# Collaborative robot arm for drinks counters

**Who and why**
- Café and bar operators are short of staff. They want an arm that works on the counter beside people, without a fence, and that can take other tools later.
- The product is a six-axis collaborative robot arm with a cup holder.

**Performance**
- Payload 10 kg at the tool face; reach 1,418 mm from the base axis
- Speed 120°/s at base and shoulder, 180°/s at the other axes
- Base turns a full circle; tool rolls at least ±200°
- Repeatability ±0.05 mm
- Carries a full cup (10 N), 72 mm across where it is held; cups stand on posts 50 mm wide and 120 mm tall

**Safety**
- Feels contact anywhere along the arm and stops (ISO 10218-1, ISO/TS 15066)
- Holds its pose without power and restarts without a homing run
- The tool keeps its grip at a stop; a trapped person can be freed without drive power

**Limits**
- At most 45 kg with cup holder
- Foot within 220 x 270 mm, sockets included
- IP67: spills and daily washing, indoors; no loose cables outside
- A worn joint is exchanged on site without re-teaching

**Must fit**
- Counter plate: four M8 on a 170 mm circle, two 8 mm pins on a 174 mm circle
- Tool face ISO 9409-1-50-4-M6; eight-pin M8 tool connector with 24 V, one input, one output
- Our controller cabinet: 48 V DC, 35 A steady, 60 A peak; average draw 400 W

**Business**
- 1,500 a year; a premium product, where safety and uptime come before cost
- We machine, paint, assemble and test in house; regional suppliers offer sheet work, forging, extrusion, moulding, casting, circuit boards, gears and standard parts.

The designer's answer:

## What a stretched arm asks for

The worst static case is the arm level and straight with 10 kg on the flange. With 710 mm from shoulder to elbow, 540 mm to the wrist and 160 mm to the tool face, the payload hangs 1.41 m out: 98 N x 1.41 m = 138 N m at J2. I estimate the links' own weight at another 150 N m, so J2 must hold about 288 N m all day. The wrist stands 150 mm to one side, which makes the reach √(1,410² + 150²) = 1,418 mm.

## Links that pass each other

A forked upper arm would hold the elbow from both sides, but the forearm would run into the fork when it folds. I put the upper arm beside the shoulder, its middle about 221 mm from the base axis, and let the elbow bring the forearm back into the plane of that axis. Over 100 mm stays free between the two tubes. The offset wrist pays for this: it can meet the upper arm when folded, and the controller must prevent that.

## A shoulder gear that fits in 154 mm

Strain wave gears suit the joints: they have no backlash worth naming, and a hollow middle for cables. A bought size 32 unit bears 281 N m as its highest mean torque, less than the 288 needed. A housed size 40 doesn't fit the 154 mm shoulder barrel. So J2 gets a size 40 component set, whose toothed ring is 135 mm across, with a 70 x 100 x 13 crossed roller bearing in a housing, cap and hub of our own. Eight M8 on a 50 mm circle hold the cup to the hub: 8 x 23 kN x 0.15 x 25 mm = 690 N m by friction, against a peak of 460. The other joints use bought units of size 32, 25, 20 and 17.

## Torque, axis by axis

The usable torque is motor torque x ratio x 0.65 efficiency, or the gear's highest mean torque if that is less.

- **J1** carries no weight in torque. Its 440 N m peak turns about 35 kg m² of stretched arm, reaching 120°/s in some 0.2 s. Its bearing is tilted by about 290 N m and takes 580.
- **J2** needs 288 N m. The motor gives 3.5 x 160 x 0.65 = 364; the gear has its rated life at 294 and 2,000 rpm.
- **J3** needs 69 N m for the payload and about 37 for the links, 106 in all. The motor gives 130, but the gear's rated life is at 87.
- **J4** sees the payload at up to 219 mm, 21 N m, plus about 5 for the wrist. It gives 39. Its bearing is tilted by about 83 N m and takes 187.
- **J5** sees 98 N x 0.16 m = 16 N m and gives 37. **J6** has the same drive, and a centred payload asks nothing of it.

The upper arm is a tube about 112 mm across with a 5 mm wall. Even the full 288 N m bends its waist to only about 7 MPa; the cut-open bends still need a sum of their own.

## Feeling a touch

Motor current could reveal contact, but the gear loses about a third of the torque, and that loss changes with temperature and wear. I put a torque sensor between each gear and the link it drives. It is a disc with six spokes, pocketed from both sides to thin webs, four of which carry strain gauges. At J2's peak each spoke takes 460 N m / 47.5 mm / 6 = 1.6 kN, or about 190 MPa of shear if its 0.8 mm web carried it all; J3's 0.6 mm webs would take 225, and their fatigue life isn't calculated yet. J1 to J3 use 420 stainless steel at 800 N/mm², the wrist axes 7075 aluminium. Two gauge channels are compared, and a difference stops the arm.

For position, 0.05 mm at 1,418 mm is 0.002° at the joint, but 0.32° at a motor behind 160 to 1. Magnetic rings on motor and output give the angle. Two lithium cells keep the count of pole pairs while the power is off.

## Cast tubes with one slanted opening

Milling the upper arm from solid would start with about 70 kg of aluminium and still leave no way to hollow the bent tube. The links are cored A356-T6 castings with walls of 4.5 to 5 mm: shoulder, elbow and wrist in gravity dies, upper arm and forearm in sand. Seats, bores, necks and cover faces are machined, with 2 mm of stock. The base is die cast by gravity too.

One slanted plane cuts off the outer corner of each bend, so that a hex key reaches the screws inside. Moulded PC-ABS covers close the six openings. Three ABS bands snap onto the necks. Round pieces such as motor housings, shafts and sleeves are turned; flat plates and the cell clamp are cut from sheet.

## Washing and heat

Each cover squeezes a 1.5 mm foam gasket to 1 mm, and brass limiters set that gap. Lip seals between links run on hardened sleeves or hard anodised aluminium, never on bare castings. O-rings seal J2's gear housing, the sensors of J4 to J6 and the tool flange, and a port in the flange drum serves a leak test. A sealed arm can't have a fan, so the driver boards of J1 and J2 lie on aluminium sinks that lead heat into the motor housings; how warm these get, a heat run must show.

## Lines through turning joints

Outside cables snag and collect dirt. At each joint the lines run through a sleeve, of 17 mm bore in J1 to J3 and 10 mm in J4 to J6. Since every range is limited, the lines may twist, and no slip rings are needed. A silicone grip holds them on the driver board and a clip on the driven link, with a loose loop between. J6 twists them most, by an estimated 1,030° a metre.

## Stop, hold and release

I ask the cabinet for three separate 48 V feeds. The bus drives only motors, the brake line only brakes, and the logic line feeds sensors and tool. A stop opens the first two; springs close the brakes while the tool keeps its grip. J2's brake holds 4 x 160 = 640 N m at the joint, J3's 240, those of the wrist 72. With the bus still off, the brake line can free an axis to be pushed by hand. In a power cut that line would be dead too, so the cabinet must back the logic line with a battery, whose size is to be worked out. The brake line may draw on it only while someone holds the release switch, or a power cut would no longer close the brakes.

## The cup holder

A 12 mm acetal fork holds the cup in a 72 mm ring. Its mouth is 59 mm wide: too narrow for the cup to slide out, wide enough to draw back past a 50 mm post. It stands on an aluminium foot bolted to the tool face.

## Assembly and exchange

Each drive is built and calibrated on the bench as one cartridge, then bolted into its link. Next come its sensor and the following link. Covers go on last. A worn drive is exchanged whole; its zero is stored on its own board, and three pins carry that zero to the arm. Arrowheads at each seam check it. J4's driver board is the awkward one: no cover reaches it, so the forearm must come off first.

## Against the brief

**Payload:** met, with 288 N m needed and 364 given at J2. A load 100 mm beyond the face asks about 298, just over the gear's rated-life torque, and the links have yet to be weighed. J3's gear lasts (87/106)³ = 0.55 of its rated life if it always works stretched; whether your jobs allow that I have yet to ask, and if not, J3 needs a larger gear and elbow. **Reach:** met, 1,418 mm. **Speed:** not shown yet. The motors' rated speeds give 120 and 180°/s, with no margin at J1 to J3 (3,200 rpm / 160 = 120°/s); their makers must confirm them under load, or J1 to J3 need faster windings. **Travel:** met, ±180° at the base and ±225° at the tool; the controller keeps the limits, as there are no hard stops. The lines' twisting life is to be tested.

**Repeatability, IP67 and the 400 W average:** to be tested. **Feeling contact anywhere:** not shown; I still owe the least push felt at each place. **Contact force:** missed at full speed, where the stretched arm's tool moves at 2.09 rad/s x 1.418 m = 3.0 m/s and runs on for about 0.3 m in the 0.2 s that J1 needs to stop. Sinking, it runs on for about 0.6 m: J2 has only 460 - 288 = 172 N m to spare for much the same 35 kg m², and needs 0.4 s. The controller must keep to a safety-rated lower speed, to be found by contact tests, unless a scanner at the counter sees nobody in reach; serving beside people then takes longer. **Holding without power:** met, by the brake torques above. **Restart without homing:** met while the cells last, which their load has yet to tell; a copy of the count and the arrowheads are the fallback. **Grip at a stop and hand release:** met by the separate feeds while the mains is on, if you confirm them for your cabinet, but missed in a power cut, as the cabinet has no battery yet. The arm would draw up to 48 V x (0.75 + 1) A = 84 W from it during a release; the cabinet's own draw and the time to be bridged must be worked out with you before it can be sized, and the release then proved with the cabinet.

**Mass:** met, 40.2 kg as estimated. **Foot:** met, 190 x 237 mm with sockets. **No outside cables:** met. **Exchange without re-teaching:** missed for fine tools. The pins' play turns J1 by up to 0.015/62 + 0.01/19 + 0.01/58 = 0.0009 rad either way, 1.3 mm at full reach. They must fit without play, or a fixed point on the counter must correct the zero; then it is to be tested. **Counter plate, tool face and tool connector:** met, by four M8 on 170 mm and two 8 mm pins on 174, four M6 on 50, and eight poles with 24 V, input and output. **48 V supply:** met only if the controller plans moves within 35 A steady and 60 A peak, since the motors' peaks together exceed both. **Cup:** met, with 4.5 mm free on each side of the post. **Cost:** not costed. **1,500 a year:** suppliers haven't been asked yet.

The gear and brake sizes are the usual ones of their class. Suppliers' drawings must confirm them before castings are machined.

I haven't yet brought the lower speed, the battery or a cure for the pins' play into the model that follows. The first two hold up its release, because the arm may not work beside people without them.

design.py (build123d, millimetres) builds the pieces and their assembly, and ends with product, the parts list, where each made piece names the folder of its shop programs. Its other words: bodies: what moves as one, the first standing still; joins: how the copies of a body hold; joints: a tree, each at 0 in the pose drawn; couples: gears, screws, belts and cables; cables: drawn only; order: each copy with the way it comes from, and how far; show: about six seconds of the product at work; stands: false if it is held, hung or bolted down; mounted: what a wall, door or bench holds; carries: the load of its use; yearly: how many are made in a year; spec: the ratings, loads, sizes and flows of such a product; drives: what moves each axis; tools: tool points with their payload; unit: two parts of one bought reducer or screw. Part 1 of 4:

FILE: design.py
import functools
import math
from collections import defaultdict
from dataclasses import dataclass, replace

from build123d import *


# Skeleton. Each link is drawn with the arm straight up: J2, J3 and J5 along X, the others along Z.
SHOULDER_HEIGHT = 245
UPPER_ARM = 710
FOREARM = 540
WRIST_OFFSET = 150
FLANGE_FACE = 160
POSE = (0, 0, 104, -5, -81, 0)  # J1 to J6, from straight up
RANGE = (180, 180, 270, 190, 180, 225)  # either way from the middle of the travel
MIDDLE = (0, 0, 90, 0, 0, 0)
SPEED = (120, 120, 180, 180, 180, 180)
PAYLOAD = 10

# Outer faces of the links. A row is one elliptical section that steers the face:
# x and z of its end on the inside of the bend, x and z of its end on the outside, and its width along Y.
# The first and last rows lie beyond the joints, where the core prints are.
SHOULDER_ROWS = (
    (-77, -200, 77, -200, 154), (-77, -170, 77, -160, 154), (-77, -140, 77, -90, 154), (-77, -113, 77, 0, 154),
    (-77, -91, 77, 54, 154), (-91, -77, 54, 77, 154), (-113, -77, 0, 77, 154), (-135, -77, -90, 77, 154),
    (-160, -77, -150, 77, 154), (-182, -77, -182, 77, 154))
UPPER_ARM_ROWS = (
    (-95, 77, -95, -77, 154), (-112, 77, -140, -77, 154), (-128, 77, -195, -77, 154), (-145, 77, -256, -77, 154),
    (-157, 90, -296, -34, 154), (-160, 125, -287, 60, 144), (-163, 200, -280, 170, 126), (-166, 330, -277, 320, 116),
    (-166, 470, -277, 480, 111), (-164, 570, -279, 600, 114), (-162, 615, -284, 690, 124), (-161, 637, -288, 742, 126),
    (-150, 647, -252, 773, 126), (-130, 647, -195, 773, 126), (-100, 647, -130, 773, 126), (-60, 647, -60, 773, 126))
ELBOW_ROWS = (
    (-126, 63, -126, -63, 126), (-106, 63, -85, -63, 126), (-86, 63, -25, -63, 126), (-70, 63, 35, -63, 126),
    (-60, 73, 65, -33, 126), (-58, 92, 62, 35, 121), (-56.5, 115, 56.5, 105, 113), (-56, 142, 56, 142, 112))
FOREARM_ROWS = (
    (-56.5, 84, 56.5, 84, 113), (-56.5, 120, 56.5, 120, 113), (-55, 160, 55, 160, 110), (-50, 250, 50, 250, 101),
    (-45, 370, 46, 370, 93), (-44, 440, 47, 450, 94), (-44, 470, 54, 510, 110), (-46, 486, 60, 560, 116),
    (-54, 492, 22, 602, 116), (-66, 492, -35, 592, 102), (-82, 492, -75, 588, 96), (-104, 492, -104, 588, 96))
WRIST_ROWS = (
    (102, 48, 102, -48, 96), (82, 48, 72, -48, 96), (66, 48, 35, -52, 102), (55, 49, -18, -68, 122),
    (48, 56, -68, -20, 122), (47, 68, -54, 38, 102), (47, 86, -47, 76, 94), (47, 126, -47, 126, 94))
BIG_WALL, SMALL_WALL = 5, 4.5
STOCK = 2  # left on the castings for machining
GAP = 1  # the seam between two links
ZERO_MARK, MARK_FROM_SEAM, MARK_CORNER = (5, 8, 0.6), 1.5, 0.5  # length, width and depth of the two arrowheads that face each other when a joint is at zero
PLAY = 0.04  # on the diameter of a pilot: H7/g6, held by gauging and the tool's offset
FINE_PLAY, BOND_PLAY = 0.01, 0.02  # of the pilots and the bonded seats that centre a rotor shaft
SENSOR_PLAY = 0.12  # more, off a sensor's rim: its pilot is milled
LIP = 0.3  # a seal's lip is so much smaller than its shaft, and its rubber rim so much larger than its bore
JOINT_LIP = 0.8  # the same for the lip between two links, which follows the offset of three pilots
WEAR_WALL, WEAR_WIDTH, WEAR_GRIP = 0.25, 8, 0.06  # hard sleeves on the cast spigots, for those lips
DOWEL_GRIP = 0.02  # a dowel's hole is reamed so much under size where it grips, and over size where it slips
DIAMOND_LAND, DIAMOND_PLAY = 0.2, 0.01  # a diamond pin's two lands, as a share of its diameter; its head is ground so much under size
DIAMOND_RELIEF = (0.5, 0.2)  # the groove between its shank and its head, for the grinding wheel
FLAT_PLAY = 0.2  # off the width across a rotor shaft's flats
LEAD_IN = 0.5
EDGE_BREAK = 0.3  # of the base's cut edges, which aren't drawn broken
CORD, CORD_CHAMFER = 1, 1.4  # an O-ring, and the chamfer that squeezes it into a corner
CORD_INSET = CORD_CHAMFER * (1 - math.sqrt(0.5))
GLAND_CORD, GLAND_WIDTH, GLAND_DEPTH = 1.5, 2, 1.15  # the O-rings of the drives and their grooves: squeezed by 23%, filled to 77%

# Covers
COVER_WALL = 2.5
COVER_DRAFT = 1
COVER_FLOOR = 2.5  # under a screw's head
COVER_M, COVER_SCREW = 4, 12
POCKET_D, BOSS_D, BOSS_DEPTH, LOBE = 8, 11, 15, 26
COVER_THREAD = 10.5
GASKET, GASKET_FITTED = 1.5, 1  # closed-cell EPDM foam, squeezed by a third
LIMITER_D, LIMITER_BORE = 6, 4.3  # knurled sleeves, through which the covers' screws clamp
RIM_LAND = 0.6  # where a cover runs out flat, its rim ends in a land, not in a feather edge
POCKET_LIP = 0.3  # where a cover is steep, its pockets' lips are rounded, not feather edges
GATE_RELIEF, GATE_RELIEF_R, GASKET_WEB = 1.7, 12, 3.2  # the gasket is set back from a cover's gate by a round notch, and keeps a web behind it
GATE_LAND = 1.6  # of the cover's rim, on that web
LIGHT_LENGTH, LIGHT_WIDTH = 97, 13
LENS_WALL, LENS_DEPTH, LENS_FLANGE, LENS_PLAY, STRIP_WALL, GLUE = 2, 4.5, 3, 0.15, 1.5, 0.05
LIGHT_BACK = 83.7  # the strip's back, above the cover's rim

# Green bands
BAND_BEAD, BEAD_WIDTH, BEAD_FROM_END, BAND_DRAFT = 0.4, 1.5, 3, 0.6
BEAD_ROOM = (0.05, 0.25)  # in its groove, before the bead's ramp and behind its catch
KEY_D = 10  # a round rib in a groove of the neck clocks each band, which carries a zero mark
GATE_POCKET = 0.6  # under a band's gate, for its vestige

# Base and its connector block
BASE_D, BASE_FOOT, BASE_TOP_D = 190, 22, 149
BASE_FLARE = (80.5, 52)  # radius and height half way up the flare
BASE_PCD, BASE_M, BASE_SCREW, BASE_POCKET = 170, 8, 40, 17
BASE_PIN, BASE_PIN_PCD, BASE_PIN_DEPTH = 8, 174, 12  # two H7 holes for the pins of the plate under it
BASE_ROOM_D = 132
PLATE_D, PLATE_T, PLATE_RECESS, PLATE_PCD, PLATE_THREAD, PLATE_SEAL_D = 157, 2.5, 5, 147, 9, 139
PAD_Y, PAD_WIDTH, PAD_HEIGHT = 96, 76, 72
PAD_POCKET, PAD_THREAD = 12, 10
EARTH_AT, EARTH_THREAD = (17, 17), 8  # M4, in the pocket's floor
LUG_WIDTH, LUG_T, LUG_LENGTH, LUG_TUBE, LUG_BORE, LUG_BARREL = 8, 1.6, 18, 4.2, 2.6, 7
BLOCK_WIDTH, BLOCK_HEIGHT, BLOCK_DEPTH, BLOCK_CORNER, BLOCK_Z = 72, 60, 26, 5, 40
BLOCK_ROOM, BLOCK_ROOM_CORNER, BLOCK_WALL, BLOCK_SEAL = (50, 48), 7, 10, 3
SEAL_PLAY = 0.2  # round a gasket in its recess
BLOCK_SCREWS, BLOCK_COUNTERBORE, BLOCK_EDGE = (62, 50), (7.5, 4.5), 1
PASSAGE_Z, PASSAGE_D = 23.5, 15
SOCKET_TAIL, SOCKET_FLANGE, SOCKET_THREAD = 10, 2.5, 6.5
BLOCK_SOCKETS = {"Power socket": (-12, 20, 26, 20), "Signal socket": (14, 16, 23, 17)}  # x, bore, square flange, square of its four M3

# Flange unit; the tool face is ISO 9409-1-50-4-M6
DRUM_D, DRUM_BORE, DRUM_TOP = 92, 75, 141
LID_T, LID_PCD, LID_N = 8, 83.5, 8
LID_SPIGOT, LID_LEAD_IN, LID_RECESS = 4.5, 0.3, (68, 2.5)  # the spigot is a ring round the tool board's posts
TOOL_BOSS, TOOL_BORE, TOOL_BORE_DEPTH, TOOL_PCD, TOOL_M, TOOL_PIN = 63, 31.5, 6, 50, 6, 6
TOOL_THREAD, TOOL_PIN_DEPTH, LID_THREAD, LID_COUNTERBORE = 10, 6.5, 7, (6, 3.5)
LID_PIN, LID_PIN_AT, LID_PIN_DEPTH = 3, (0, LID_PCD / 2), 7.5
SOCKET_Z, BUTTON_Z, LAMP_Z, SPOT_R = 117.5, 130, 131.5, 45
DRUM_PORTS = ((1, SOCKET_Z, 12, 1, 17), (-1, BUTTON_Z, 12, 1, 17), (1, LAMP_Z, 6, 0.75, 9))  # side, height, thread, pitch, spot face
TEST_PORT_ANGLE, TEST_PORT_M, TEST_PORT_PLUG = 225, 4, 5  # for the leak test, beside the button; a set screw in sealant shuts it
TOOL_BOARD_D, TOOL_BOARD_PCD, TOOL_STANDOFF = 60, 48, 5

# Cup holder
CUP_D, CUP_Z, FORK_WIDTH, FORK_TIP, FORK_MOUTH, FORK_NECK, FORK_T, FORK_FOOT = 72, 120, 98, 152, 59, 72, 12, 8
FOOT_D, FORK_GROOVE, FOOT_SPIGOT, FORK_SCREWS, FORK_THREAD, FORK_COUNTERBORE = 65, 4, 4, ((-9, 0), (9, 0)), 14, (8, 4.5)

# In the foot of the upper arm, seen from the cover: x to the right, y up, z out of the wiring plate
WIRING_T, WIRING_POST = 3, 30
WIRING_POSTS = (22.5, 112.5, 315)  # angles on the ring of screws
WIRING_OUTLINE = ((-50, -36), (-30, -55), (26, -55), (51, -42), (51, 4), (59, 12), (59, 28), (39, 42), (39, 56), (29, 66), (-29, 66), (-39, 56), (-39, 42), (-50, 32))
GROMMET_HOLE, GROMMET_BORE, GROMMET_D, GROMMET_FLANGE = 20, 15, 25, 2
CELL_D, CELL_L, CELL_Y, CELL_X = 17, 45, 20, (-3, 15)
CELL_PAD, CELL_PAD_FITTED = (30, 30, 3), 2
CLAMP_T, CLAMP_Y, CLAMP_WIDTH, CLAMP_FOOT, CLAMP_TAB = 1, 37, 20, 11, 14
CLAMP_PITCH = 12
CLAMP_SCREWS = tuple((x, CLAMP_Y + side * CLAMP_PITCH / 2) for x in (-19, 31) for side in (1, -1))
CELL_PLUGS = ((40, -6), (40, -22))
CELL_PLUG = (16, 7, 6)
TIE_WIDTH, TIE_T = 2.5, 1
CAP_CENTRE, CAP_R, CAP_HEIGHT, CAP_WALL, CAP_FLATS = (-14, -14), 39, 27, 2, (21, 15)
CAP_NECK_X, CAP_NECK_WIDTH, CAP_NECK_HEIGHT, CAP_NECK_END = -37, 20, 21, 42
CAP_SCREWS = ((-19, 21), (27, -33))
CAP_CORNER = 1  # inside corners; the outside of each has one wall more

# Boards and plugs
BOARD_T, BOARD_M, BOARD_HOLE, BOARD_STANDOFF = 1.6, 2.5, 2.7, 8
BOARD_MOUNTS = (60, 180, 300)
SENSOR_BOARD_D, SENSOR_BOARD_BORE, SENSOR_BOARD_PCD = 46, 19, 38
SENSOR_BOARD_TURN, INSULATOR_T, INSULATOR_BORE = 22.5, 0.5, 22
SENSOR_PLUG = (17.5, 56)  # radius, angle
# No small plug fits the header of another kind of lead on its board; those with 48 V are of a series of their own. Piece, poles, size
LINK_PLUG, BRAKE_PLUG = ("Link plug", 7, (10.5, 3.7, 5.7)), ("Brake plug", 2, (4.3, 3.7, 5.7))
SIGNAL_PLUGS = {poles: ("Signal plug" + f" {poles}" * (poles != 4), poles, (poles + 3, 3.6, 6)) for poles in (2, 3, 4, 6)}
SMALL_PLUGS = {"link": LINK_PLUG, "brake": BRAKE_PLUG, "sensor": SIGNAL_PLUGS[6], "cells": SIGNAL_PLUGS[4], "socket": SIGNAL_PLUGS[4],
               "lamp": SIGNAL_PLUGS[3], "gauge": SIGNAL_PLUGS[3], "button": SIGNAL_PLUGS[2]}
TOOL_PLUGS = {"link": (13, 60, 150), "socket": (22, 200, 290), "button": (23, 25, 115), "lamp": (23, 135, 45)}  # radius, angle, turn
GAUGE, GAUGE_PLUG_R = (4, 3, 0.3), 19
GAUGE_ANGLES = {"A": (90, 270), "B": (150, 330)}  # two channels, each on two opposite spokes
LINK_CABLE, THIN_CABLE, BRAKE_CABLE, LEAD, FINE_LEAD = 3.2, 2.2, 1.8, 1.2, 0.8
LANES, LANE_TURN = {"bus A": 0, "cells": 90, "link A": 180, "sensor": 270}, 335  # angles in a grip, and of the grip in a driver board
GRIP_BARB, GRIP_SQUEEZE, GRIP_FLANGES, GRIP_SLIT, GRIP_SPREAD = 0.8, 0.2, (1, 3), 1.3, 1.3  # the lines lie 1.3 times as far apart in a grip as in their bundle
BUSHING_BORE, BUSHING_HEAD, BUSHING_LENGTH, BUSHING_BARB = 16, (21, 1.5), 5, 0.4
CLIP_WIDTH, CLIP_T, CLIP_M, CLIP_LEG, CLIP_SPACER_D = 10, 1.2, 4, 8, 7  # the screw lies 8 beyond the bundle

# Screws: pitch, clearance hole, head diameter, key
THREAD = {2.5: (0.45, 2.9, 4.5, 2), 3: (0.5, 3.4, 5.5, 2.5), 4: (0.7, 4.5, 7, 3), 5: (0.8, 5.5, 8.5, 4), 6: (1, 6.6, 10, 5), 8: (1.25, 9, 13, 6)}
WASHER = {4: (4.3, 9, 0.8), 5: (5.3, 10, 1), 6: (6.4, 12, 1.6), 8: (8.4, 16, 1.6)}  # ISO 7089: bore, outside, thickness

# All drives
BEARING_W, SHAFT_SEAL_W, SHIELD_T, SHIELD_FLOOR, SHIELD_PILOT, SHIELD_LEAD_IN = 7, 4, 4, 2.2, 2.5, 0.3
AIR_GAP, OVERHANG, STATOR_PLAY = 0.6, 2, 0.05
BRAKE_FLANGE, BRAKE_DISC, BRAKE_PILOT = 3, 3, 1.5
TIE_THREAD, SLEEVE_HEAD, SLEEVE_BEARING_W = 11, 10, 4
MOTOR_PILOT, PILOT_LEAD_IN = 8, 0.8  # a motor housing reaches so far into its gear, past a chamfer for its O-ring
OUTPUT_PIN_R = 19  # the dowel between a gear's output and its sensor
HUB_FRONT, HUB_RIB, HUB_COLLAR, HUB_BACK = 5.5, (2.5, 1.5), -1, -3.5  # the encoder hub, along Z from the brake's back
RING_BACK, RING_T = -6, 2  # the encoder rings, likewise
TRACK_T, TRACK_FACE = 1.2, -6.2  # the magnet tracks on their faces, of bonded NdFeB
MOTOR_POLE_PAIRS, OUTPUT_POLE_PAIRS = 10, 6  # of those tracks; the first has as many as the rotor
SINK_FLANGE, SINK_D, SINK_PLAY, HEAT_PAD, HEAT_PAD_FITTED = 4, 88, 0.1, 1, 0.8
LEAD_NOTCH = 12
SPOKES = 6
DOWEL_LENGTH = 12
LID_PIN_ROOM = DOWEL_LENGTH - LID_PIN_DEPTH + 0.5
BRAKE_THREAD = 5.5
END_PLAY = 0.3  # behind the rear bearing, so that the end shield never presses on it
EFFICIENCY = 0.65  # of a strain wave gear

# No housed gear of size 40 fits the shoulder, so J2's is built from a component set and a bearing, at their catalogue sizes. Along Z from its seat
SET_BOSS, SET_BORE, SET_WALL, SET_CORNER = 64, 32, 1.2, 4.3  # the cup's boss, its bore, the cup's wall and its slanted corner
SET_SCREWS, SET_THREAD = (50, 8, 8, 16), 10  # from inside the cup into the output hub
ROLLER_BORE, ROLLER_D, ROLLER_W, ROLLER_PITCH, ROLLER = 70, 100, 13, 84.2, 4.9  # crossed roller bearing: 27.7 kN and 1166 N m at rest
ROLLER_SHOULDER, NIP = 92, 0.02  # the shoulders of its outer ring; the seats of both rings are faced so much shorter than the rings' nominal width
BEARING_CAP_GAP = 0.15  # under the bearing cap, so that it meets the split outer ring first, which may be 0.1 narrower; the screws tip its rim onto the housing
SKIRT_D, SKIRT, SKIRT_GLAND = 140, (4, 29), 10  # the gear housing's skirt: pilot in the shoulder, and land of the joint's lip
SET_ROOM, SET_GLAND = 103, 106  # the bore round the cup; the middle of the O-rings on both faces of the circular spline
NECK_D, NECK, NECK_PLAY = 109, (61, 68.5), 0.14  # on which the bearing cap sits; that centres only a lip seal
BEARING_CAP_T, CARTRIDGE_SCREW, CARTRIDGE_COUNTERBORE = 6, 70, 11  # every third screw of the flange is so short that it ends in the motor housing


@dataclass(frozen=True)
class Kit:
    """What the back of a drive shares with others: shaft sizes, encoder rings, board and plugs."""
    name: str
    shaft: float
    bearing: float
    shaft_seal: float
    shaft_end: float
    flats: float
    nose: float
    nose_seal: tuple  # outside, width
    circlip: tuple  # DIN 471, before the wave generator: thickness, groove, rim beyond it, width of the ring, height of its lugs, gap
    pin: float  # the diamond pin that clocks a gear in its link, and the dowel that clocks a sensor on its gear
    shaft_bore: float
    sleeve: float
    sleeve_bore: float
    sleeve_bearing: float
    hub_pilot: float
    output_ring: float
    motor_ring: float
    output_reader: float  # radii of the two readers on the board; each lies behind an edge of its track, where the field turns in the chip's plane
    motor_reader: float
    board: float
    board_bore: float
    board_flats: float  # across that bore: they keep the grip from turning
    board_pcd: float
    notch: float  # radius at which the board's notch for the leads begins
    bus_plug: tuple
    motor_plug: tuple
    bus_pins: tuple  # count, pitch, hole
    motor_pins: tuple
    bus_cable: float
    motor_cable: float
    lanes: tuple  # radii at which bus, link and thin leads lie in their bundle
    bend: float  # radius to which the bundle is bent
    clip: tuple  # its P-clip: bore, spacer, length of the screw, and how far this lies inside the ring of link screws
    plugs: tuple  # name, radius, angle

    @property
    def journal(self):
        """Ground to k5, and pressed into the bearings."""
        return self.shaft + 0.01

    @property
    def seat(self):
        """A slip fit; the outer rings are bonded in."""
        return self.bearing + BOND_PLAY

    @property
    def hub(self):
        """Diameter of the encoder hub."""
        return self.output_ring + 4

    def plug(self, name):
        return next(p[1:] for p in self.plugs if p[0] == name)

    def line(self, name):
        """Diameter of a line that passes through the sleeve, and its radius in the bundle."""
        bus, link, thin = self.lanes
        return {"bus A": (self.bus_cable, bus), "link A": (LINK_CABLE, link)}.get(name, (THIN_CABLE, thin))


LARGE = Kit("large", shaft=30, bearing=42, shaft_seal=37, shaft_end=28, flats=26, nose=25, nose_seal=(32, 4), circlip=(1.5, 26.6, 2.1, 3.2, 4.7, 4.2), pin=4, shaft_bore=21,
            sleeve=20, sleeve_bore=17, sleeve_bearing=27, hub_pilot=30, output_ring=32, motor_ring=44, output_reader=13.75, motor_reader=19.5,
            board=84, board_bore=19, board_flats=17, board_pcd=57, notch=27,
            bus_plug=(15.5, 8, 22), motor_plug=(14, 12, 20), bus_pins=(2, 7.2, 4.5), motor_pins=(3, 4.6, 2.2), bus_cable=6.2, motor_cable=5,
            lanes=(1.9, 2.8, 3.8), bend=21.5, clip=(10, 10, 20, 0),
            plugs=(("motor", 31, 88), ("bus B", 34, 125), ("bus A", 34, 156), ("wrist", 34, 186), ("link B", 35.5, 217), ("link A", 26, 222),
                   ("sensor", 24, 320), ("lamp", 36, 245), ("cells", 37, 62), ("brake", 36, 325)))
SMALL = Kit("small", shaft=20, bearing=32, shaft_seal=26, shaft_end=18, flats=16.5, nose=16, nose_seal=(22, 3), circlip=(1.2, 17, 1.5, 2.4, 3.9, 3.6), pin=3, shaft_bore=13,
            sleeve=12, sleeve_bore=10, sleeve_bearing=18, hub_pilot=22, output_ring=22, motor_ring=31, output_reader=9.25, motor_reader=13.75,
            board=62, board_bore=12, board_flats=10.5, board_pcd=39, notch=18,
            bus_plug=(10, 5, 14), motor_plug=(10, 5, 14), bus_pins=(2, 5, 1.8), motor_pins=(3, 3.3, 1.2), bus_cable=3.5, motor_cable=3,
            lanes=(1.7, 1.7, 2.4), bend=13, clip=(7, 6, 16, 2),
            plugs=(("motor", 24, 91), ("bus B", 24.5, 126), ("bus A", 24.5, 157), ("link B", 26, 199), ("link A", 26, 237),
                   ("sensor", 26, 271), ("brake", 26, 325)))


@dataclass(frozen=True)
class Unit:
    """A gear that is bought in its own case, with its output bearing: diameters behind and before its flange, of its output, and of its bore for the motor."""
    body: float
    case: float
    out_d: float
    motor_pilot: float


@dataclass(frozen=True)
class Drive:
    """One size of joint drive. Z is its axis, toward the output, from the face on which the gear's flange seats."""
    size: int
    kit: Kit
    peak: float  # N m at the joint, to which the driver limits the current
    # gear
    ratio: int
    gear_torques: tuple  # N m: for its rated life at 2000 rpm, highest mean, repeated peak
    tilting: float  # N m that its output bearing takes
    flange: float
    flange_t: float  # up to the heads of its screws
    unit: Unit  # None where the case is made
    teeth_d: float
    teeth_z: float
    teeth_w: float
    cup_floor: float
    out_z: float
    # rings of screws: circle, count, thread, length
    flange_screws: tuple
    out_screws: tuple
    link_screws: tuple
    tie_screws: tuple
    # motor and brake
    motor_torque: float  # N m, all day
    amps: float
    rpm: int
    brake_torque: float
    brake_watts: float
    motor_d: float  # housing, end shield and the brake's flange
    stator: float
    stack: float
    winding: float
    rim: float
    stator_bore: float
    rotor_bore: float
    brake: float
    brake_l: float
    # torque sensor, and the faces of the two links
    sensor_metal: str
    sensor_t: float
    hub: float
    ring: float
    spoke: float
    pocket: float  # sunk into each spoke from both sides
    web: float  # what stands between them, under the gauge
    dowel: float
    seal: float
    seal_w: float
    seat_t: float
    link_t: float
    link_bore: float
    boss_t: float = 3  # of the cup
    sensor_boss: float = 0  # by which the sensor reaches down to the gear's output
    like: "Drive" = None  # the size whose end shield, brake and heat sink it shares

    @property
    def twin(self):
        return self.like or self

    @property
    def cooled(self):
        """A heat sink leads the driver board's heat to the motor housing, and so to the link."""
        return self.amps > 20

    @property
    def land(self):
        """Where the joint's lip runs: on a wear sleeve, or on the hard anodised skirt of a gear housing or rim of a sensor."""
        if not self.unit:
            return SKIRT_D
        return self.flange + 2 * WEAR_WALL if self.kit is LARGE else self.flange - SENSOR_PLAY

    @property
    def gear_back(self):
        """The face to which the motor housing is bolted."""
        return self.teeth_z - (MOTOR_PILOT if self.unit else 0)

    @property
    def washer(self):
        """Thickness of the captive washer under a link screw's head."""
        return WASHER[self.link_screws[2]][2] if self.kit is LARGE else 0

    @property
    def rated(self):
        """What the motor gives through the gear all day, or the gear's highest mean torque, if that is less."""
        return math.floor(min(self.motor_torque * self.ratio * EFFICIENCY, self.gear_torques[1]))

    @property
    def seal_floor(self):
        return self.teeth_z - 2.5

    @property
    def front_bearing(self):
        return self.seal_floor - SHAFT_SEAL_W - 0.5

    @property
    def stack_front(self):
        return self.front_bearing - BEARING_W - 1 - self.winding

    @property
    def stack_back(self):
        return self.stack_front - self.stack

    @property
    def rear_bearing(self):
        return self.stack_back - OVERHANG - 1

    @property
    def motor_back(self):
        return self.rear_bearing - BEARING_W - END_PLAY - SHIELD_FLOOR

    @property
    def housing_back(self):
        return self.motor_back + SHIELD_T

    @property
    def brake_back(self):
        return self.motor_back - self.brake_l

    @property
    def shaft_back(self):
        return self.brake_back + HUB_RIB[0]

    @property
    def sensor_face(self):
        return self.out_z + self.sensor_boss + self.sensor_t

    @property
    def link_back(self):
        return self.sensor_face + self.link_t

    @property
    def lead_r(self):
        """Radius at which the motor's leads leave the winding."""
        return self.stator / 2 - 3.5

    @property
    def link_turn(self):
        return 180 / self.link_screws[1]

    @property
    def tie_turn(self):
        return 180 / self.tie_screws[1]

    @property
    def flange_turn(self):
        return 180 / self.flange_screws[1]

    @property
    def flange_pin(self):
        return polar(self.flange_screws[0] / 2, self.flange_turn)

    @property
    def output_pin(self):
        """Clear of the screws in the output, which a made hub has from both sides."""
        return polar(OUTPUT_PIN_R, 112.5 if self.unit else 101)

    @property
    def clip_r(self):
        """Radius of the screw that holds the bundle's clip on the driven flange."""
        return self.link_screws[0] / 2 - self.kit.clip[3]


D32 = Drive(32, LARGE, peak=440, ratio=160, gear_torques=(178, 281, 484), tilting=580, flange=135, flange_t=10, unit=Unit(113, 114, 97, 90),
            teeth_d=81, teeth_z=-24, teeth_w=14, cup_floor=14, out_z=25,
            flange_screws=(124, 12, 5, 20), out_screws=(72, 18, 5, 12), link_screws=(116, 16, 6, 20), tie_screws=(100, 6, 4, 65),
            motor_torque=2.8, amps=25, rpm=3200, brake_torque=4, brake_watts=12,
            motor_d=107.5, stator=85, stack=27, winding=5.5, rim=2.2, stator_bore=63, rotor_bore=51, brake=76, brake_l=19,
            sensor_metal="stainless steel 420", sensor_t=12, hub=85, ring=105, spoke=12, pocket=9, web=0.8, dowel=6, seal=143, seal_w=5, seat_t=18, link_t=10, link_bore=96)
# The size 40 set: a circular spline of 135 x 17 with 12 holes on 120, and a cup whose face lies 45.6 beyond the spline's back.
D40 = replace(D32, size=40, like=D32, unit=None, peak=460, gear_torques=(294, 451, 647), flange_t=71, teeth_d=101.6, teeth_z=9, teeth_w=17, cup_floor=54.6, boss_t=8, out_z=71,
              flange_screws=(120, 12, 6, 80), out_screws=(56, 8, 8, 16), tie_screws=(100, 6, 4, 20), motor_torque=3.5, amps=31, stack=34, sensor_boss=6.5, seal=148)
D25 = Drive(25, LARGE, peak=229, ratio=160, gear_torques=(87, 140, 229), tilting=258, flange=105, flange_t=8, unit=Unit(86, 88, 76, 70),
            teeth_d=63, teeth_z=-20, teeth_w=12, cup_floor=10, out_z=21,
            flange_screws=(96, 12, 4, 16), out_screws=(56, 18, 4, 12), link_screws=(90, 12, 5, 16), tie_screws=(78, 6, 3, 55),
            motor_torque=1.25, amps=16.5, rpm=4800, brake_torque=1.5, brake_watts=8,
            motor_d=85.5, stator=70, stack=18, winding=5, rim=2, stator_bore=51, rotor_bore=40, brake=68, brake_l=16,
            sensor_metal="stainless steel 420", sensor_t=11, hub=66, ring=80, spoke=9, pocket=6.5, web=0.6, dowel=4, seal=113, seal_w=5, seat_t=15, link_t=8, link_bore=72)
D20 = Drive(20, SMALL, peak=54, ratio=120, gear_torques=(52, 64, 113), tilting=187, flange=93, flange_t=6, unit=Unit(74, 75, 62, 58),
            teeth_d=51, teeth_z=-14, teeth_w=10, cup_floor=9, out_z=19,
            flange_screws=(84, 12, 3, 12), out_screws=(46, 8, 4, 10), link_screws=(77, 8, 4, 16), tie_screws=(67, 4, 3, 45),
            motor_torque=0.5, amps=5.2, rpm=3800, brake_torque=0.6, brake_watts=5,
            motor_d=73.5, stator=60, stack=10, winding=4, rim=1.8, stator_bore=43, rotor_bore=33, brake=47, brake_l=12,
            sensor_metal="aluminium 7075-T6", sensor_t=10, hub=56, ring=68, spoke=10, pocket=5.8, web=0.5, dowel=3, seal=100, seal_w=4, seat_t=12, link_t=8, link_bore=64)
D17 = Drive(17, SMALL, peak=54, ratio=120, gear_torques=(31, 51, 70), tilting=124, flange=78, flange_t=6, unit=Unit(63, 64, 54, 49),
            teeth_d=43, teeth_z=-11, teeth_w=9, cup_floor=7, out_z=16,
            flange_screws=(71, 8, 3, 12), out_screws=(38, 8, 4, 10), link_screws=(67, 8, 4, 16), tie_screws=(56.5, 4, 3, 50),
            motor_torque=0.48, amps=5, rpm=3800, brake_torque=0.6, brake_watts=5,
            motor_d=62.5, stator=50, stack=16, winding=4, rim=1.6, stator_bore=35, rotor_bore=26, brake=47, brake_l=12,
            sensor_metal="aluminium 7075-T6", sensor_t=10, hub=47, ring=59, spoke=8, pocket=5.5, web=0.5, dowel=3, seal=85, seal_w=4, seat_t=12, link_t=8, link_bore=52)
ROLLER_Z = D40.out_z - ROLLER_W
HUB_SPIGOT = D40.boss_t - LARGE.nose_seal[1]  # the output hub shares the cup's bore with the inner seal


@dataclass(frozen=True, eq=False)
class Joint:
    """Where a drive sits in the link that holds its motor, and in the link that is bolted to its sensor."""
    name: str
    drive: Drive
    holder: str
    held: Plane
    driven: str
    bolted: Plane
    seam: float  # along the drive's axis; behind the seat, the holder's spigot reaches into the driven link
    collar: float  # radius to which the flanges fill the links
    slack: tuple  # the lines' loop on the driven flange: angle of its clip, the sense in which it winds, and its quarter turns up to the clip


@dataclass(frozen=True)
class Band:
    """A green band on the neck of a holder, at the seam."""
    joint: Joint
    length: float
    seam_d: float
    root_d: float
    neck: float
    key_depth: float = 0.8

    @property
    def start(self):
        return self.joint.seam - GAP / 2

    @property
    def root(self):
        return self.start - self.length

    @property
    def bead(self):
        """The bead lies at the narrow end, so that the core draws."""
        return self.start - BEAD_FROM_END if self.seam_d < self.root_d else self.root + BEAD_FROM_END

    @property
    def ends(self):
        """Z of the wide end, and of the narrow one."""
        return (self.root, self.start) if self.seam_d < self.root_d else (self.start, self.root)

    @property
    def plane(self):
        """Its Y points to the link's back, where key and zero mark lie."""
        held = self.joint.held
        return Plane(held.origin, Vector(BACK).cross(held.z_dir), held.z_dir)

    @property
    def key(self):
        return 0, (self.neck + KEY_D) / 2 - self.key_depth

    @property
    def key_floor(self):
        """The gate lies on the wide end, at the key. Where that end seats, the key's groove runs on into the step."""
        return self.root - GATE_POCKET if self.seam_d < self.root_d else self.root


@dataclass(frozen=True, eq=False)
class Cover:
    """The slanted plane on which a cover sits, and its screws, each mirrored across the link."""
    name: str
    link: str
    x: float
    z: float
    angle: float
    half: tuple
    land: float = 0
    lip: float = 0

    @property
    def seat(self):
        a = math.radians(self.angle)
        return Plane((self.x, 0, self.z), x_dir=(0, 1, 0), z_dir=(math.cos(a), 0, math.sin(a)))

    @property
    def screws(self):
        return sorted({(side * x, y) for x, y in self.half for side in (1, -1)})


def axis_at(origin, toward, x_dir):
    return Plane(origin, x_dir=x_dir, z_dir=toward)


UP, DOWN, LEFT, RIGHT, BACK, FRONT = (0, 0, 1), (0, 0, -1), (-1, 0, 0), (1, 0, 0), (0, 1, 0), (0, -1, 0)
J1_SEAT, J2_SEAT, J3_SEAT, J4_SEAT, J5_SEAT, J6_SEAT = 78, -107, -96, 136, -55, 76
J1 = Joint("J1", D32, "shoulder", axis_at((0, 0, J1_SEAT - SHOULDER_HEIGHT), DOWN, FRONT), "base", axis_at((0, 0, J1_SEAT), DOWN, RIGHT), -8, 90, (67.5, 1, 1))
J2 = Joint("J2", D40, "shoulder", axis_at((J2_SEAT, 0, 0), LEFT, BACK), "upper arm", axis_at((J2_SEAT, 0, 0), LEFT, FRONT), 17, 75, (90, -1, 2))
J3 = Joint("J3", D25, "elbow", axis_at((J3_SEAT, 0, 0), LEFT, DOWN), "upper arm", axis_at((J3_SEAT, 0, UPPER_ARM), LEFT, BACK), -8, 61.5, (180, -1, 3))
J4 = Joint("J4", D20, "forearm", axis_at((0, 0, J4_SEAT), DOWN, LEFT), "elbow", axis_at((0, 0, J4_SEAT), DOWN, RIGHT), 24, 70, (45, -1, 3))
J5 = Joint("J5", D17, "forearm", axis_at((J5_SEAT, 0, FOREARM), LEFT, UP), "wrist", axis_at((J5_SEAT + WRIST_OFFSET, 0, 0), LEFT, UP), 21, 70, (135, 1, 3))
J6 = Joint("J6", D17, "wrist", axis_at((0, 0, J6_SEAT), UP, LEFT), "flange", axis_at((0, 0, J6_SEAT), UP, RIGHT), 21, 70, (225, 1, 2))
JOINTS = (J1, J2, J3, J4, J5, J6)
BASE_BAND = Band(J1, 36, seam_d=149, root_d=154, neck=145)
FOREARM_BAND = Band(J4, 45, seam_d=113, root_d=110, neck=106)
WRIST_BAND = Band(J6, 19, seam_d=93.5, root_d=95.5, neck=90, key_depth=0.5)
BANDS = {"Base band": BASE_BAND, "Forearm band": FOREARM_BAND, "Wrist band": WRIST_BAND}
LINKS = {"shoulder": (SHOULDER_ROWS, BIG_WALL), "upper arm": (UPPER_ARM_ROWS, BIG_WALL), "elbow": (ELBOW_ROWS, SMALL_WALL),
         "forearm": (FOREARM_ROWS, SMALL_WALL), "wrist": (WRIST_ROWS, SMALL_WALL)}
SHOULDER_COVER = Cover("Shoulder", "shoulder", 2, 2, 45, ((0, 95), (56, 55), (56, -55), (0, -95)))
FOOT_COVER = Cover("Foot", "upper arm", -247, 0, 200, ((0, -88), (48, -51), (59, 29), (0, 73)), RIM_LAND)
HEAD_COVER = Cover("Head", "upper arm", -247, UPPER_ARM, 162, ((0, 84), (41, 39), (26, -49)), RIM_LAND)
ELBOW_COVER = Cover("Elbow", "elbow", 4, 0, -38, ((0, 79), (48, 36), (42, -46)))
FOREARM_COVER = Cover("Forearm", "forearm", 5, FOREARM, 28, ((31, -59), (38, 34)), RIM_LAND)
WRIST_COVER = Cover("Wrist", "wrist", 0, -2, 227, ((37, 41), (39, -42)), lip=POCKET_LIP)
COVERS = (SHOULDER_COVER, FOOT_COVER, HEAD_COVER, ELBOW_COVER, FOREARM_COVER, WRIST_COVER)
BASE_TOP = J1_SEAT - J1.seam - GAP / 2
WIRING = J2.bolted.offset(D40.link_back + WIRING_POST + WIRING_T)
PAD = Plane((0, PAD_Y, BLOCK_Z), x_dir=LEFT, z_dir=BACK)
LOW, HIGH = (Align.CENTER, Align.CENTER, Align.MIN), (Align.CENTER, Align.CENTER, Align.MAX)


# ---------------------------------------------------------------- ways of drawing

def polar(radius, angle):
    return radius * math.cos(math.radians(angle)), radius * math.sin(math.radians(angle))


def circle_of(pcd, count, start=0):
    return [polar(pcd / 2, start + 360 * k / count) for k in range(count)]


def chamfered(corners):
    """A closed outline of (diameter, z) or (diameter, z, chamfer) as (radius, z) points."""
    points = [Vector(c[0] / 2, c[1]) for c in corners]
    out = []
    for k, (p, c) in enumerate(zip(points, corners)):
        near = (points[k - 1], points[(k + 1) % len(points)])
        out += [p + (q - p).normalized() * c[2] for q in near] if len(c) > 2 else [p]
    return [(round(p.X, 4), round(p.Y, 4)) for p in out]


def turned(corners, at=Plane.XY):
    """The outline revolved about the Z axis of a plane."""
    with BuildSketch(Plane.XZ) as outline:
        Polygon(*chamfered(corners), align=None)
    return Solid.revolve(outline.sketch.face(), 360, Axis.Z).moved(at.location)


def bars(plane, spots, diameter, depth):
    """Round bars that go into a plane at the spots: holes, or bosses."""
    return [Solid.make_cylinder(diameter / 2, depth, Plane(plane.from_local_coords(s), z_dir=-plane.z_dir)) for s in spots]


def drill(plane, spots, diameter, depth):
    add(bars(plane, spots, diameter, depth), mode=Mode.SUBTRACT)


def tap_drill(m):
    return round(m - THREAD[m][0], 2)


def tap(plane, spots, m, depth):
    """Blind threads; the drill goes three pitches further."""
    drill(plane, spots, m, depth)
    drill(plane, spots, tap_drill(m), depth + 3 * THREAD[m][0])


def ream(plane, spot, diameter, depth):
    """A blind hole for a dowel; the drill goes 1 further."""
    drill(plane, [spot], diameter, depth)
    drill(plane, [spot], round(diameter) - 0.2, depth + 1)


def facing_down(z):
    """The plane at z as seen from below."""
    return Plane((0, 0, z), x_dir=RIGHT, z_dir=DOWN)


def tube(bore, outside, z0, z1):
    return [(bore, z0), (outside, z0), (outside, z1), (bore, z1)]


def shaft_gland(diameter, z):
    """An O-ring's groove round a pilot."""
    return tube(diameter - 2 * GLAND_DEPTH, diameter + 1, z - GLAND_WIDTH / 2, z + GLAND_WIDTH / 2)


def face_gland(z, way):
    """An O-ring's groove in a face that bears on J2's circular spline."""
    return tube(SET_GLAND - GLAND_WIDTH, SET_GLAND + GLAND_WIDTH, z, z + way * GLAND_DEPTH)


def two_flats(diameter, flats):
    with BuildSketch() as section:
        Circle(diameter / 2)
        Rectangle(diameter + 2, flats, mode=Mode.INTERSECT)
    return section.sketch


def spans(rows):
    """The uniform cubic spline that the rows steer, as one set of four Bezier rows for each span."""
    count = len(rows) - 3
    knots = [0] * 3 + list(range(count + 1)) + [count] * 3

    def blossom(span, *at):
        d = [list(r) for r in rows[span:span + 4]]
        for level, t in enumerate(at, 1):
            for j in range(3, level - 1, -1):
                share = (t - knots[span + j]) / (knots[span + j + 4 - level] - knots[span + j])
                d[j] = [u + share * (v - u) for u, v in zip(d[j - 1], d[j])]
        return d[3]

    return [[blossom(k, *[k] * (3 - n), *[k + 1] * n) for n in range(4)] for k in range(count)]


def thinner(rows, wall):
    """The rows of the room inside a wall."""
    def shifted(k, first, across):
        rail = [Vector(r[first], r[first + 1]) for r in rows]
        ways = [(b - a).normalized() for a, b in zip(rail, rail[1:])][max(k - 1, 0):k + 1]
        mean = (ways[0] + ways[-1]).normalized()
        normal = Vector(-mean.Y, mean.X)
        inward = math.copysign(1, normal.dot(Vector(*rows[k][across:across + 2]) - rail[k]))
        p = rail[k] + normal * (inward * wall / mean.dot(ways[0]))
        return p.X, p.Y

    return [(*shifted(k, 0, 2), *shifted(k, 2, 0), r[4] - 2 * wall) for k, r in enumerate(rows)]


def skin(link, wall=0.0, seen_from=Plane.XY):
    """A link's body, lofted through half ellipses between its two outlines; with a wall, the room inside it."""
    rows = thinner(LINKS[link][0], wall) if wall else LINKS[link][0]
    weights = [1, 1 / 3, 1 / 3, 1]

    def half(row, side):
        xi, zi, xo, zo, width = row
        return [seen_from.to_local_coords(Vector(p)) for p in ((xi, 0, zi), (xi, side * width, zi), (xo, side * width, zo), (xo, 0, zo))]

    faces = [Face.make_bezier_surface([half(r, side) for r in span], [weights] * 4) for span in spans(rows) for side in (1, -1)]
    ends = [Face(Wire([Edge.make_bezier(*half(r, side), weights=weights) for side in (1, -1)])) for r in (rows[0], rows[-1])]
    return Solid(Shell(faces + ends))


def above(plane, height=0.0):
    """The corner of a link that a cover's plane cuts off."""
    return Solid.make_box(200, 260, 150, Plane(plane.from_local_coords((-100, -130, height)), plane.x_dir, plane.z_dir))


# ---------------------------------------------------------------- the five link castings; like the base, they are solution treated and aged to T6

def band_on(joint):
    return next((b for b in BANDS.values() if b.joint is joint), None)


def holder_end(joint):
    """Z of the holder's end face."""
    return max(joint.seam - GAP / 2, 0)


def holder_back(joint):
    """Z at which the holder's seat ends inside."""
    return min(-joint.drive.seat_t, joint.seam - 7)


def holder_bore(joint):
    """Steps of the bore that takes a drive, from the end face inward: diameter and floor."""
    d = joint.drive
    if not d.unit:
        return [(SKIRT_D + PLAY, 0), (d.motor_d + 1, holder_back(joint) - 1)]
    pilot = [(d.unit.body + PLAY, holder_back(joint) - 1)]
    return pilot if joint.seam < 0 else [(d.seal, holder_end(joint) - d.seal_w - 0.5), (d.flange + 1.5, 0), *pilot]


def holder_neck(joint):
    """Steps of the holder's outside, from the end face back: diameter and shoulder."""
    spigot = [(joint.drive.flange, joint.seam - GAP / 2)] if joint.seam < 0 else []
    return spigot + ([(band.neck, band.root)] if (band := band_on(joint)) else [])


def driven_bore(joint):
    """Steps of the bore that takes a sensor, from the end face inward: diameter and floor."""
    d = joint.drive
    pilot = [(d.flange + PLAY, d.sensor_face), (d.link_bore, d.link_back)]
    skirt = [] if d.unit else [(SKIRT_D + 2, SKIRT[1] + 1)]
    return pilot if d.kit is SMALL else [(d.seal, joint.seam + GAP / 2 + d.seal_w + 0.5), *skirt, (d.flange + 2, d.sensor_face - 6.5), *pilot]


def head_room(drive):
    """Diameter to which the back of a driven flange is faced for the screws' heads."""
    pcd, _, m, _ = drive.link_screws
    return pcd + (WASHER[m][1] + 1 if drive.washer else THREAD[m][2] + 2)


def stairs(steps, start):
    """Corners of a stepped bore or neck that begins at z = start, with a lead-in on each step."""
    corners = []
    for diameter, floor in steps:
        corners += [(diameter, start, LEAD_IN), (diameter, floor)]
        start = floor
    return corners


def holder_cuts(joint):
    end, wide = holder_end(joint), 170
    bore = stairs(holder_bore(joint), end)
    cuts = [turned([(0, end + 65), (wide, end + 65), (wide, end), *bore, (0, bore[-1][1])], joint.held)]
    if neck := stairs(holder_neck(joint), end):
        cuts.append(turned([(neck[0][0] - 3, end + 1), (neck[0][0] - 3, end), *neck, (wide, neck[-1][1]), (wide, end + 1)], joint.held))
    if band := band_on(joint):
        floor, top, low = band.neck - 2 * BAND_BEAD - 0.2, band.bead + BEAD_WIDTH / 2 + BEAD_ROOM[1], band.bead - BEAD_WIDTH / 2 - BEAD_ROOM[0]
        cuts.append(turned([(floor, top), (wide, top), (wide, low), (floor, low)], joint.held))
        cuts += bars(band.plane.offset(band.start + 1), [band.key], KEY_D, band.start + 1 - band.key_floor)
    if not joint.drive.unit:  # for the O-ring round the gear housing's skirt
        cuts.append(turned(tube(0, SKIRT_D + 2 * GLAND_DEPTH, SKIRT_GLAND - GLAND_WIDTH / 2, SKIRT_GLAND + GLAND_WIDTH / 2), joint.held))
    return cuts


def driven_cut(joint, wide=170, room=None):
    d, end = joint.drive, joint.seam + GAP / 2
    room, deep = room or (head_room(d), d.link_back + STOCK + 0.5)
    return turned([(0, end - 45), (wide, end - 45), (wide, end), *stairs(driven_bore(joint), end), (room, d.link_back), (room, deep), (0, deep)], joint.bolted)


def flange_thread(drive):
    return drive.flange_screws[3] - drive.flange_t + 2 * THREAD[drive.flange_screws[2]][0]


def flange_holes(drive):
    """Where the screws of a gear's flange go into the link."""
    return [spot for k, spot in enumerate(circle_of(*drive.flange_screws[:2])) if drive.unit or k % 3]


def cartridge_holes():
    return circle_of(*D40.flange_screws[:2])[::3]


def clip_hole(joint):
    return polar(joint.drive.clip_r, joint.slack[0])


def driven_holes(joint):
    """Screw holes, the dowel's hole and the thread for the cables' clip in a driven flange."""
    d = joint.drive
    pcd, count, m, _ = d.link_screws
    back = joint.bolted.offset(d.link_back)
    drill(back, circle_of(pcd, count, d.link_turn), THREAD[m][1], d.link_t)
    drill(back, [(pcd / 2, 0)], d.dowel + DOWEL_GRIP, d.link_t)
    drill(back, [clip_hole(joint)], CLIP_M, d.link_t)


def lobes(cover, width=BOSS_D):
    """The bosses for a cover's screws, each drawn out into the rim."""
    with BuildSketch() as bosses:
        for x, y in cover.screws:
            with Locations(Location((x, y), math.degrees(math.atan2(y / 2, x))) * Pos(LOBE / 2, 0)):
                SlotCenterToCenter(LOBE, width)
    return bosses.sketch


def link_fill(link):
    """What stands in a link's hollow: the seats of its drives, its driven flanges and the bosses for its covers."""
    fill = []
    for j in JOINTS:
        if j.holder == link:
            back, wide = holder_back(j), 2 * max(j.collar, j.drive.flange / 2 + 12)
            fill.append(turned([(0, back), (wide, back), (wide, 70), (0, 70)], j.held))
            if (band := band_on(j)) and band.root - 5 < back:  # the wall steps in under the band
                inside = band.neck - 2 * LINKS[link][1] - 1
                fill.append(turned([(inside, back + 1), (inside, band.root - 3), (inside + 16, band.root - 15), (wide, band.root - 15), (wide, back + 1)], j.held))
        if j.driven == link:
            back = j.drive.link_back + STOCK
            fill.append(turned([(0, back), (2 * j.collar, back), (2 * j.collar, j.seam - 45), (0, j.seam - 45)], j.bolted))
    for c in COVERS:
        if c.link == link:
            fill += [Solid.extrude(c.seat.offset(STOCK + 1) * lobe, c.seat.z_dir * -(BOSS_DEPTH + STOCK + 1)) for lobe in lobes(c).faces()]
    return fill


@functools.cache
def link_room(link):
    room = skin(link, LINKS[link][1])
    for solid in link_fill(link):
        room -= solid
    return room


def arrowhead():
    """Its tip lies toward -X, at the origin."""
    length, width, _ = ZERO_MARK
    with BuildSketch() as mark:
        Polygon((0, 0), (length, -width / 2), (length, width / 2), align=None)
        fillet(vertices(), MARK_CORNER)
    return mark.sketch.face()

def mark_plane(joint, link):
    """On the back of a link, at the tip of its arrowhead. The pairs of J3 to J6"""
    drawn, way = (joint.held, -1) if link == joint.holder else (joint.bolted, 1)
    tip, along = drawn.from_local_coords((0, 0, joint.seam + way * MARK_FROM_SEAM)), drawn.z_dir * way
    if link == joint.holder and (band := band_on(joint)):
        back = band.seam_d / 2
    elif link in LINKS:
        back = min(max(p.Y for p, _ in skin(link).find_intersection_points(Axis(at, BACK))) for at in (tip, tip + along * ZERO_MARK[0]))
    else:
        back = (BASE_TOP_D if link == "base" else DRUM_D) / 2
    return Plane(tip + Vector(BACK) * back, x_dir=along, z_dir=BACK)


def zero_mark(joint, link, height=4 * ZERO_MARK[2]):
    return Solid.extrude(mark_plane(joint, link).offset(-ZERO_MARK[2]) * arrowhead(), Vector(BACK) * height)


def zero_marks(link):
    """Cast into the five links, milled into base and drum."""
    return [zero_mark(j, link) for j in JOINTS if link == j.driven or link == j.holder and not band_on(j)]


def cast_link(link):
    marks = zero_marks(link)
    with BuildPart() as casting:
        add(skin(link))
        add(link_room(link), mode=Mode.SUBTRACT)
        for c in COVERS:
            if c.link == link:
                add(above(c.seat), mode=Mode.SUBTRACT)
                tap(c.seat, c.screws, COVER_M, COVER_THREAD)
        for j in JOINTS:
            if j.holder == link:
                for cut in holder_cuts(j):
                    add(cut, mode=Mode.SUBTRACT)
                tap(j.held, flange_holes(j.drive), j.drive.flange_screws[2], flange_thread(j.drive))
                ream(j.held, j.drive.flange_pin, j.drive.kit.pin - DOWEL_GRIP, DOWEL_LENGTH / 2)
            if j.driven == link:
                add(driven_cut(j), mode=Mode.SUBTRACT)
                driven_holes(j)
            if j.driven == link and j is J2:
                drill(j.bolted.offset(D40.link_back), wiring_posts(), 4, D40.link_t)  # M4, for the posts of the wiring plate
        add(marks, mode=Mode.SUBTRACT)
    return casting.part


def make_shoulder():
    return cast_link("shoulder")


def make_upper_arm():
    return cast_link("upper arm")


def make_elbow():
    return cast_link("elbow")


def make_forearm():
    return cast_link("forearm")


def make_wrist():
    return cast_link("wrist")


# ---------------------------------------------------------------- covers, gaskets, bands and the status light

def cover_plane(cover):
    return cover.seat.offset(GASKET_FITTED)


def drafted(spots, diameter, start, draft, height=100):
    """Cones that open upward from z = start."""
    return [Solid.make_cone(diameter / 2, diameter / 2 + height * math.tan(math.radians(draft)), height, Plane((x, y, start))) for x, y in spots]


def light_slot(less=0.0):
    """It widens inward, for draft."""
    with BuildSketch(Plane.XY.offset(40)) as slot:
        SlotOverall(LIGHT_LENGTH - 2 * less, LIGHT_WIDTH - 2 * less, rotation=90)
    return Solid.extrude_taper(slot.sketch.face(), (0, 0, 60), COVER_DRAFT)


def link_section(link, wall, plane):
    """A link's body, or with a wall the room in it, where a plane cuts it; drawn in that plane."""
    return (skin(link, wall, plane) & above(Plane.XY)).faces().filter_by(Plane.XY).sort_by(Axis.Z)[0]


def cover_rim(cover):
    return link_section(cover.link, 0, cover_plane(cover).offset(cover.land))


def gate_edge(cover):
    """Where the rim lies farthest to the link's back. The gate lies under it there, and its vestige stands free in the seam; rim and gasket seal in a bow behind it."""
    rim = cover_rim(cover).outer_wire()
    edge = max((rim @ (k / 360) for k in range(360)), key=lambda p: p.X)
    return edge.X, round(edge.Y)


def relief_centre(cover):
    x, y = gate_edge(cover)
    return x - GATE_RELIEF + GATE_RELIEF_R, y


def cover_outside(cover):
    """The cover as a solid, with the pockets for its screws."""
    with BuildPart() as solid:
        add(skin(cover.link, 0, cover_plane(cover)))
        add(above(Plane.XY, cover.land), mode=Mode.INTERSECT)
        if cover.land:
            extrude(faces().filter_by(Plane.XY).sort_by(Axis.Z)[0], cover.land, dir=DOWN)
        add(drafted(cover.screws, POCKET_D, COVER_FLOOR, COVER_DRAFT), mode=Mode.SUBTRACT)
        if cover.lip:
            fillet(edges(Select.NEW).filter_by(GeomType.BSPLINE), cover.lip)
        drill(Plane.XY.offset(COVER_FLOOR), cover.screws, LIMITER_D - 0.08, COVER_FLOOR)  # the limiter's knurl bites in
    return solid.part


def cover_inside(cover):
    """The room under the cover, less the bosses round the pockets and the bow behind the gate."""
    with BuildPart() as room:
        add(skin(cover.link, COVER_WALL, cover_plane(cover)))
        add(above(Plane.XY, -1), mode=Mode.INTERSECT)
        add(drafted(cover.screws, BOSS_D, -2, COVER_DRAFT), mode=Mode.SUBTRACT)
        add(drafted([relief_centre(cover)], 2 * (GATE_RELIEF_R + GATE_LAND), -2, COVER_DRAFT), mode=Mode.SUBTRACT)
    return room.part


def make_cover(cover):
    with BuildPart() as shell:
        add(cover_outside(cover))
        add(cover_inside(cover), mode=Mode.SUBTRACT)
        if cover is SHOULDER_COVER:
            add(light_slot(), mode=Mode.SUBTRACT)
    return shell.part


def gasket_face(cover):
    rim, opening = cover_rim(cover), link_section(cover.link, LINKS[cover.link][1], cover.seat)
    bosses, relief = lobes(cover, BOSS_D + 1.5), relief_centre(cover)
    with BuildSketch() as window:
        add(opening)
        add(bosses, mode=Mode.SUBTRACT)
        with Locations(relief):
            Circle(GATE_RELIEF_R + GASKET_WEB, mode=Mode.SUBTRACT)
    with BuildSketch() as face:
        add(rim)
        add(window.sketch, mode=Mode.SUBTRACT)
        with Locations(*cover.screws):
            Circle(LIMITER_D / 2, mode=Mode.SUBTRACT)
        with Locations(relief):
            Circle(GATE_RELIEF_R, mode=Mode.SUBTRACT)
    return face.sketch


def make_gasket(cover):
    face = gasket_face(cover)
    with BuildPart() as gasket:
        extrude(face, GASKET, dir=UP)
    return gasket.part


def light_layer(outer, inner, less):
    with BuildPart() as layer:
        add(light_slot(less))
        add(skin("shoulder", outer, cover_plane(SHOULDER_COVER)), mode=Mode.INTERSECT)
        add(skin("shoulder", inner, cover_plane(SHOULDER_COVER)), mode=Mode.SUBTRACT)
    return layer.part


def make_light_lens():
    """It goes in from inside, and its flange is bonded to the cover all round; the strip lies in its channel."""
    window, flange = light_layer(0, LENS_DEPTH, LENS_PLAY), light_layer(COVER_WALL + GLUE, LENS_DEPTH, -LENS_FLANGE)
    channel = light_layer(LENS_WALL, 2 * LENS_DEPTH, LENS_WALL)
    with BuildPart() as lens:
        add([window, flange])
        add(channel, mode=Mode.SUBTRACT)
    return lens.part


def make_light_strip():
    return light_layer(LENS_WALL + GLUE, LENS_WALL + STRIP_WALL, LENS_WALL + 2 * LENS_PLAY)


def band_outline(band):
    """From the wide end round the outside to the narrow end, and back over the bead."""
    wide, narrow = band.ends
    way, inside = math.copysign(BEAD_WIDTH / 2, narrow - wide), band.neck + 0.1
    crest = inside - 2 * BAND_BEAD - 0.1
    slope = 2 * math.tan(math.radians(BAND_DRAFT))
    ramp = 0.8 * BEAD_WIDTH
    lead, catch = band.bead - BEAD_WIDTH / 2, band.bead + BEAD_WIDTH / 2
    bead = [(inside, catch), (crest, catch), (crest, lead + ramp), (inside, lead)]
    return [(max(band.seam_d, band.root_d), wide), (min(band.seam_d, band.root_d), narrow), (inside + 0.1, narrow),
            *(bead if way > 0 else bead[::-1]), (inside + slope * abs(band.bead - wide), wide)]


def band_body(band):
    """The band as a solid."""
    wide, narrow = band.ends
    return turned([(0, wide), *band_outline(band)[:2], (0, narrow)])


def band_key(band):
    wide, narrow = band.ends
    radius = KEY_D / 2 - 0.05
    return Solid.make_cone(radius, radius - band.length * math.tan(math.radians(BAND_DRAFT)), band.length, Plane((*band.key, narrow), z_dir=(0, 0, wide - narrow)))


def band_mark(band, *height):
    return band.plane.to_local_coords(zero_mark(band.joint, band.joint.holder, *height))


def make_band(band):
    key, mark = band_key(band) & band_body(band), band_mark(band)
    with BuildPart() as ring:
        add(turned(band_outline(band)))
        add(key)
        add(mark, mode=Mode.SUBTRACT)
    return ring.part


# ---------------------------------------------------------------- base

def base_bolts():
    return circle_of(BASE_PCD, 4, 45)


def base_pins():
    return circle_of(BASE_PIN_PCD, 2)


def socket_screws(name):
    x, _, _, square = BLOCK_SOCKETS[name]
    return [(x + sx * square / 2, sy * square / 2) for sx in (-1, 1) for sy in (-1, 1)]


def plate_screws():
    return circle_of(PLATE_PCD, 6)


def block_screws():
    return [(sx * BLOCK_SCREWS[0] / 2, sy * BLOCK_SCREWS[1] / 2) for sx in (-1, 1) for sy in (-1, 1)]


def base_outside(stock=0.0):
    """Foot, flare and the pad for the connector block, with draft from the underside."""
    lean = math.tan(math.radians(1.2))
    with BuildPart() as body:
        with BuildSketch(Plane.XZ):
            with BuildLine():
                foot, top = (BASE_D / 2 - lean * BASE_FOOT, BASE_FOOT), (BASE_TOP_D / 2, BASE_TOP)
                Polyline(foot, (BASE_D / 2 + lean * stock, -stock), (0, -stock), (0, BASE_TOP + stock), *([(top[0] - lean * stock, BASE_TOP + stock)] if stock else []), top)
                ThreePointArc(foot, BASE_FLARE, top)
            make_face()
        revolve(axis=Axis.Z)
        with BuildSketch(Plane.XZ.offset(-PAD_Y - 2 * stock)):
            with Locations((0, -stock)):
                Trapezoid(PAD_WIDTH + 2 * lean * (PAD_HEIGHT + stock), PAD_HEIGHT + stock, 88.8, align=(Align.CENTER, Align.MIN))
            fillet(vertices().group_by(Axis.Y)[-1], BLOCK_CORNER)
        extrude(amount=PAD_WIDTH / 2 + 2 * stock)
    return body.part


def round_the_room(margin):
    """Width, height and corner of an outline at a margin round the cables' room."""
    return BLOCK_ROOM[0] + 2 * margin, BLOCK_ROOM[1] + 2 * margin, BLOCK_ROOM_CORNER + margin


def block_room(margin=0.0):
    with BuildSketch() as room:
        RectangleRounded(*round_the_room(margin))
    return room.sketch


def make_base():
    outside, pocket, mark = base_outside(), PAD * block_room(), zero_marks("base")
    with BuildPart() as base:
        add(outside)
        add(driven_cut(J1, 200, (BASE_ROOM_D, J1_SEAT + 1)), mode=Mode.SUBTRACT)
        drill(facing_down(0), [(0, 0)], PLATE_D + 1, PLATE_RECESS)
        drill(facing_down(PLATE_RECESS), [(0, 0)], PLATE_SEAL_D + 2 * SEAL_PLAY, GASKET_FITTED)  # the plate bears on metal round the gasket
        driven_holes(J1)
        tap(facing_down(PLATE_RECESS), plate_screws(), 4, PLATE_THREAD)
        drill(Plane.XY.offset(BASE_FOOT), base_bolts(), THREAD[BASE_M][1], BASE_FOOT)
        drill(Plane.XY.offset(BASE_TOP), base_bolts(), BASE_POCKET, BASE_TOP - BASE_FOOT)
        for pin in base_pins():
            ream(facing_down(0), pin, BASE_PIN, BASE_PIN_DEPTH)
        extrude(pocket, -PAD_POCKET, mode=Mode.SUBTRACT)
        drill(PAD, [(0, PASSAGE_Z - BLOCK_Z)], PASSAGE_D, PAD_Y - BASE_ROOM_D / 2 + 3)
        tap(PAD, block_screws(), 4, PAD_THREAD)
        tap(PAD.offset(-PAD_POCKET), [EARTH_AT], 4, EARTH_THREAD)
        add(mark, mode=Mode.SUBTRACT)
    return base.part


def plate_face():
    with BuildSketch() as face:
        Circle(PLATE_D / 2)
        with Locations(*plate_screws()):
            Circle(THREAD[4][1] / 2, mode=Mode.SUBTRACT)
    return face.sketch


def make_bottom_plate():
    face = plate_face()
    with BuildPart() as plate:
        extrude(face, PLATE_T)
    return plate.part
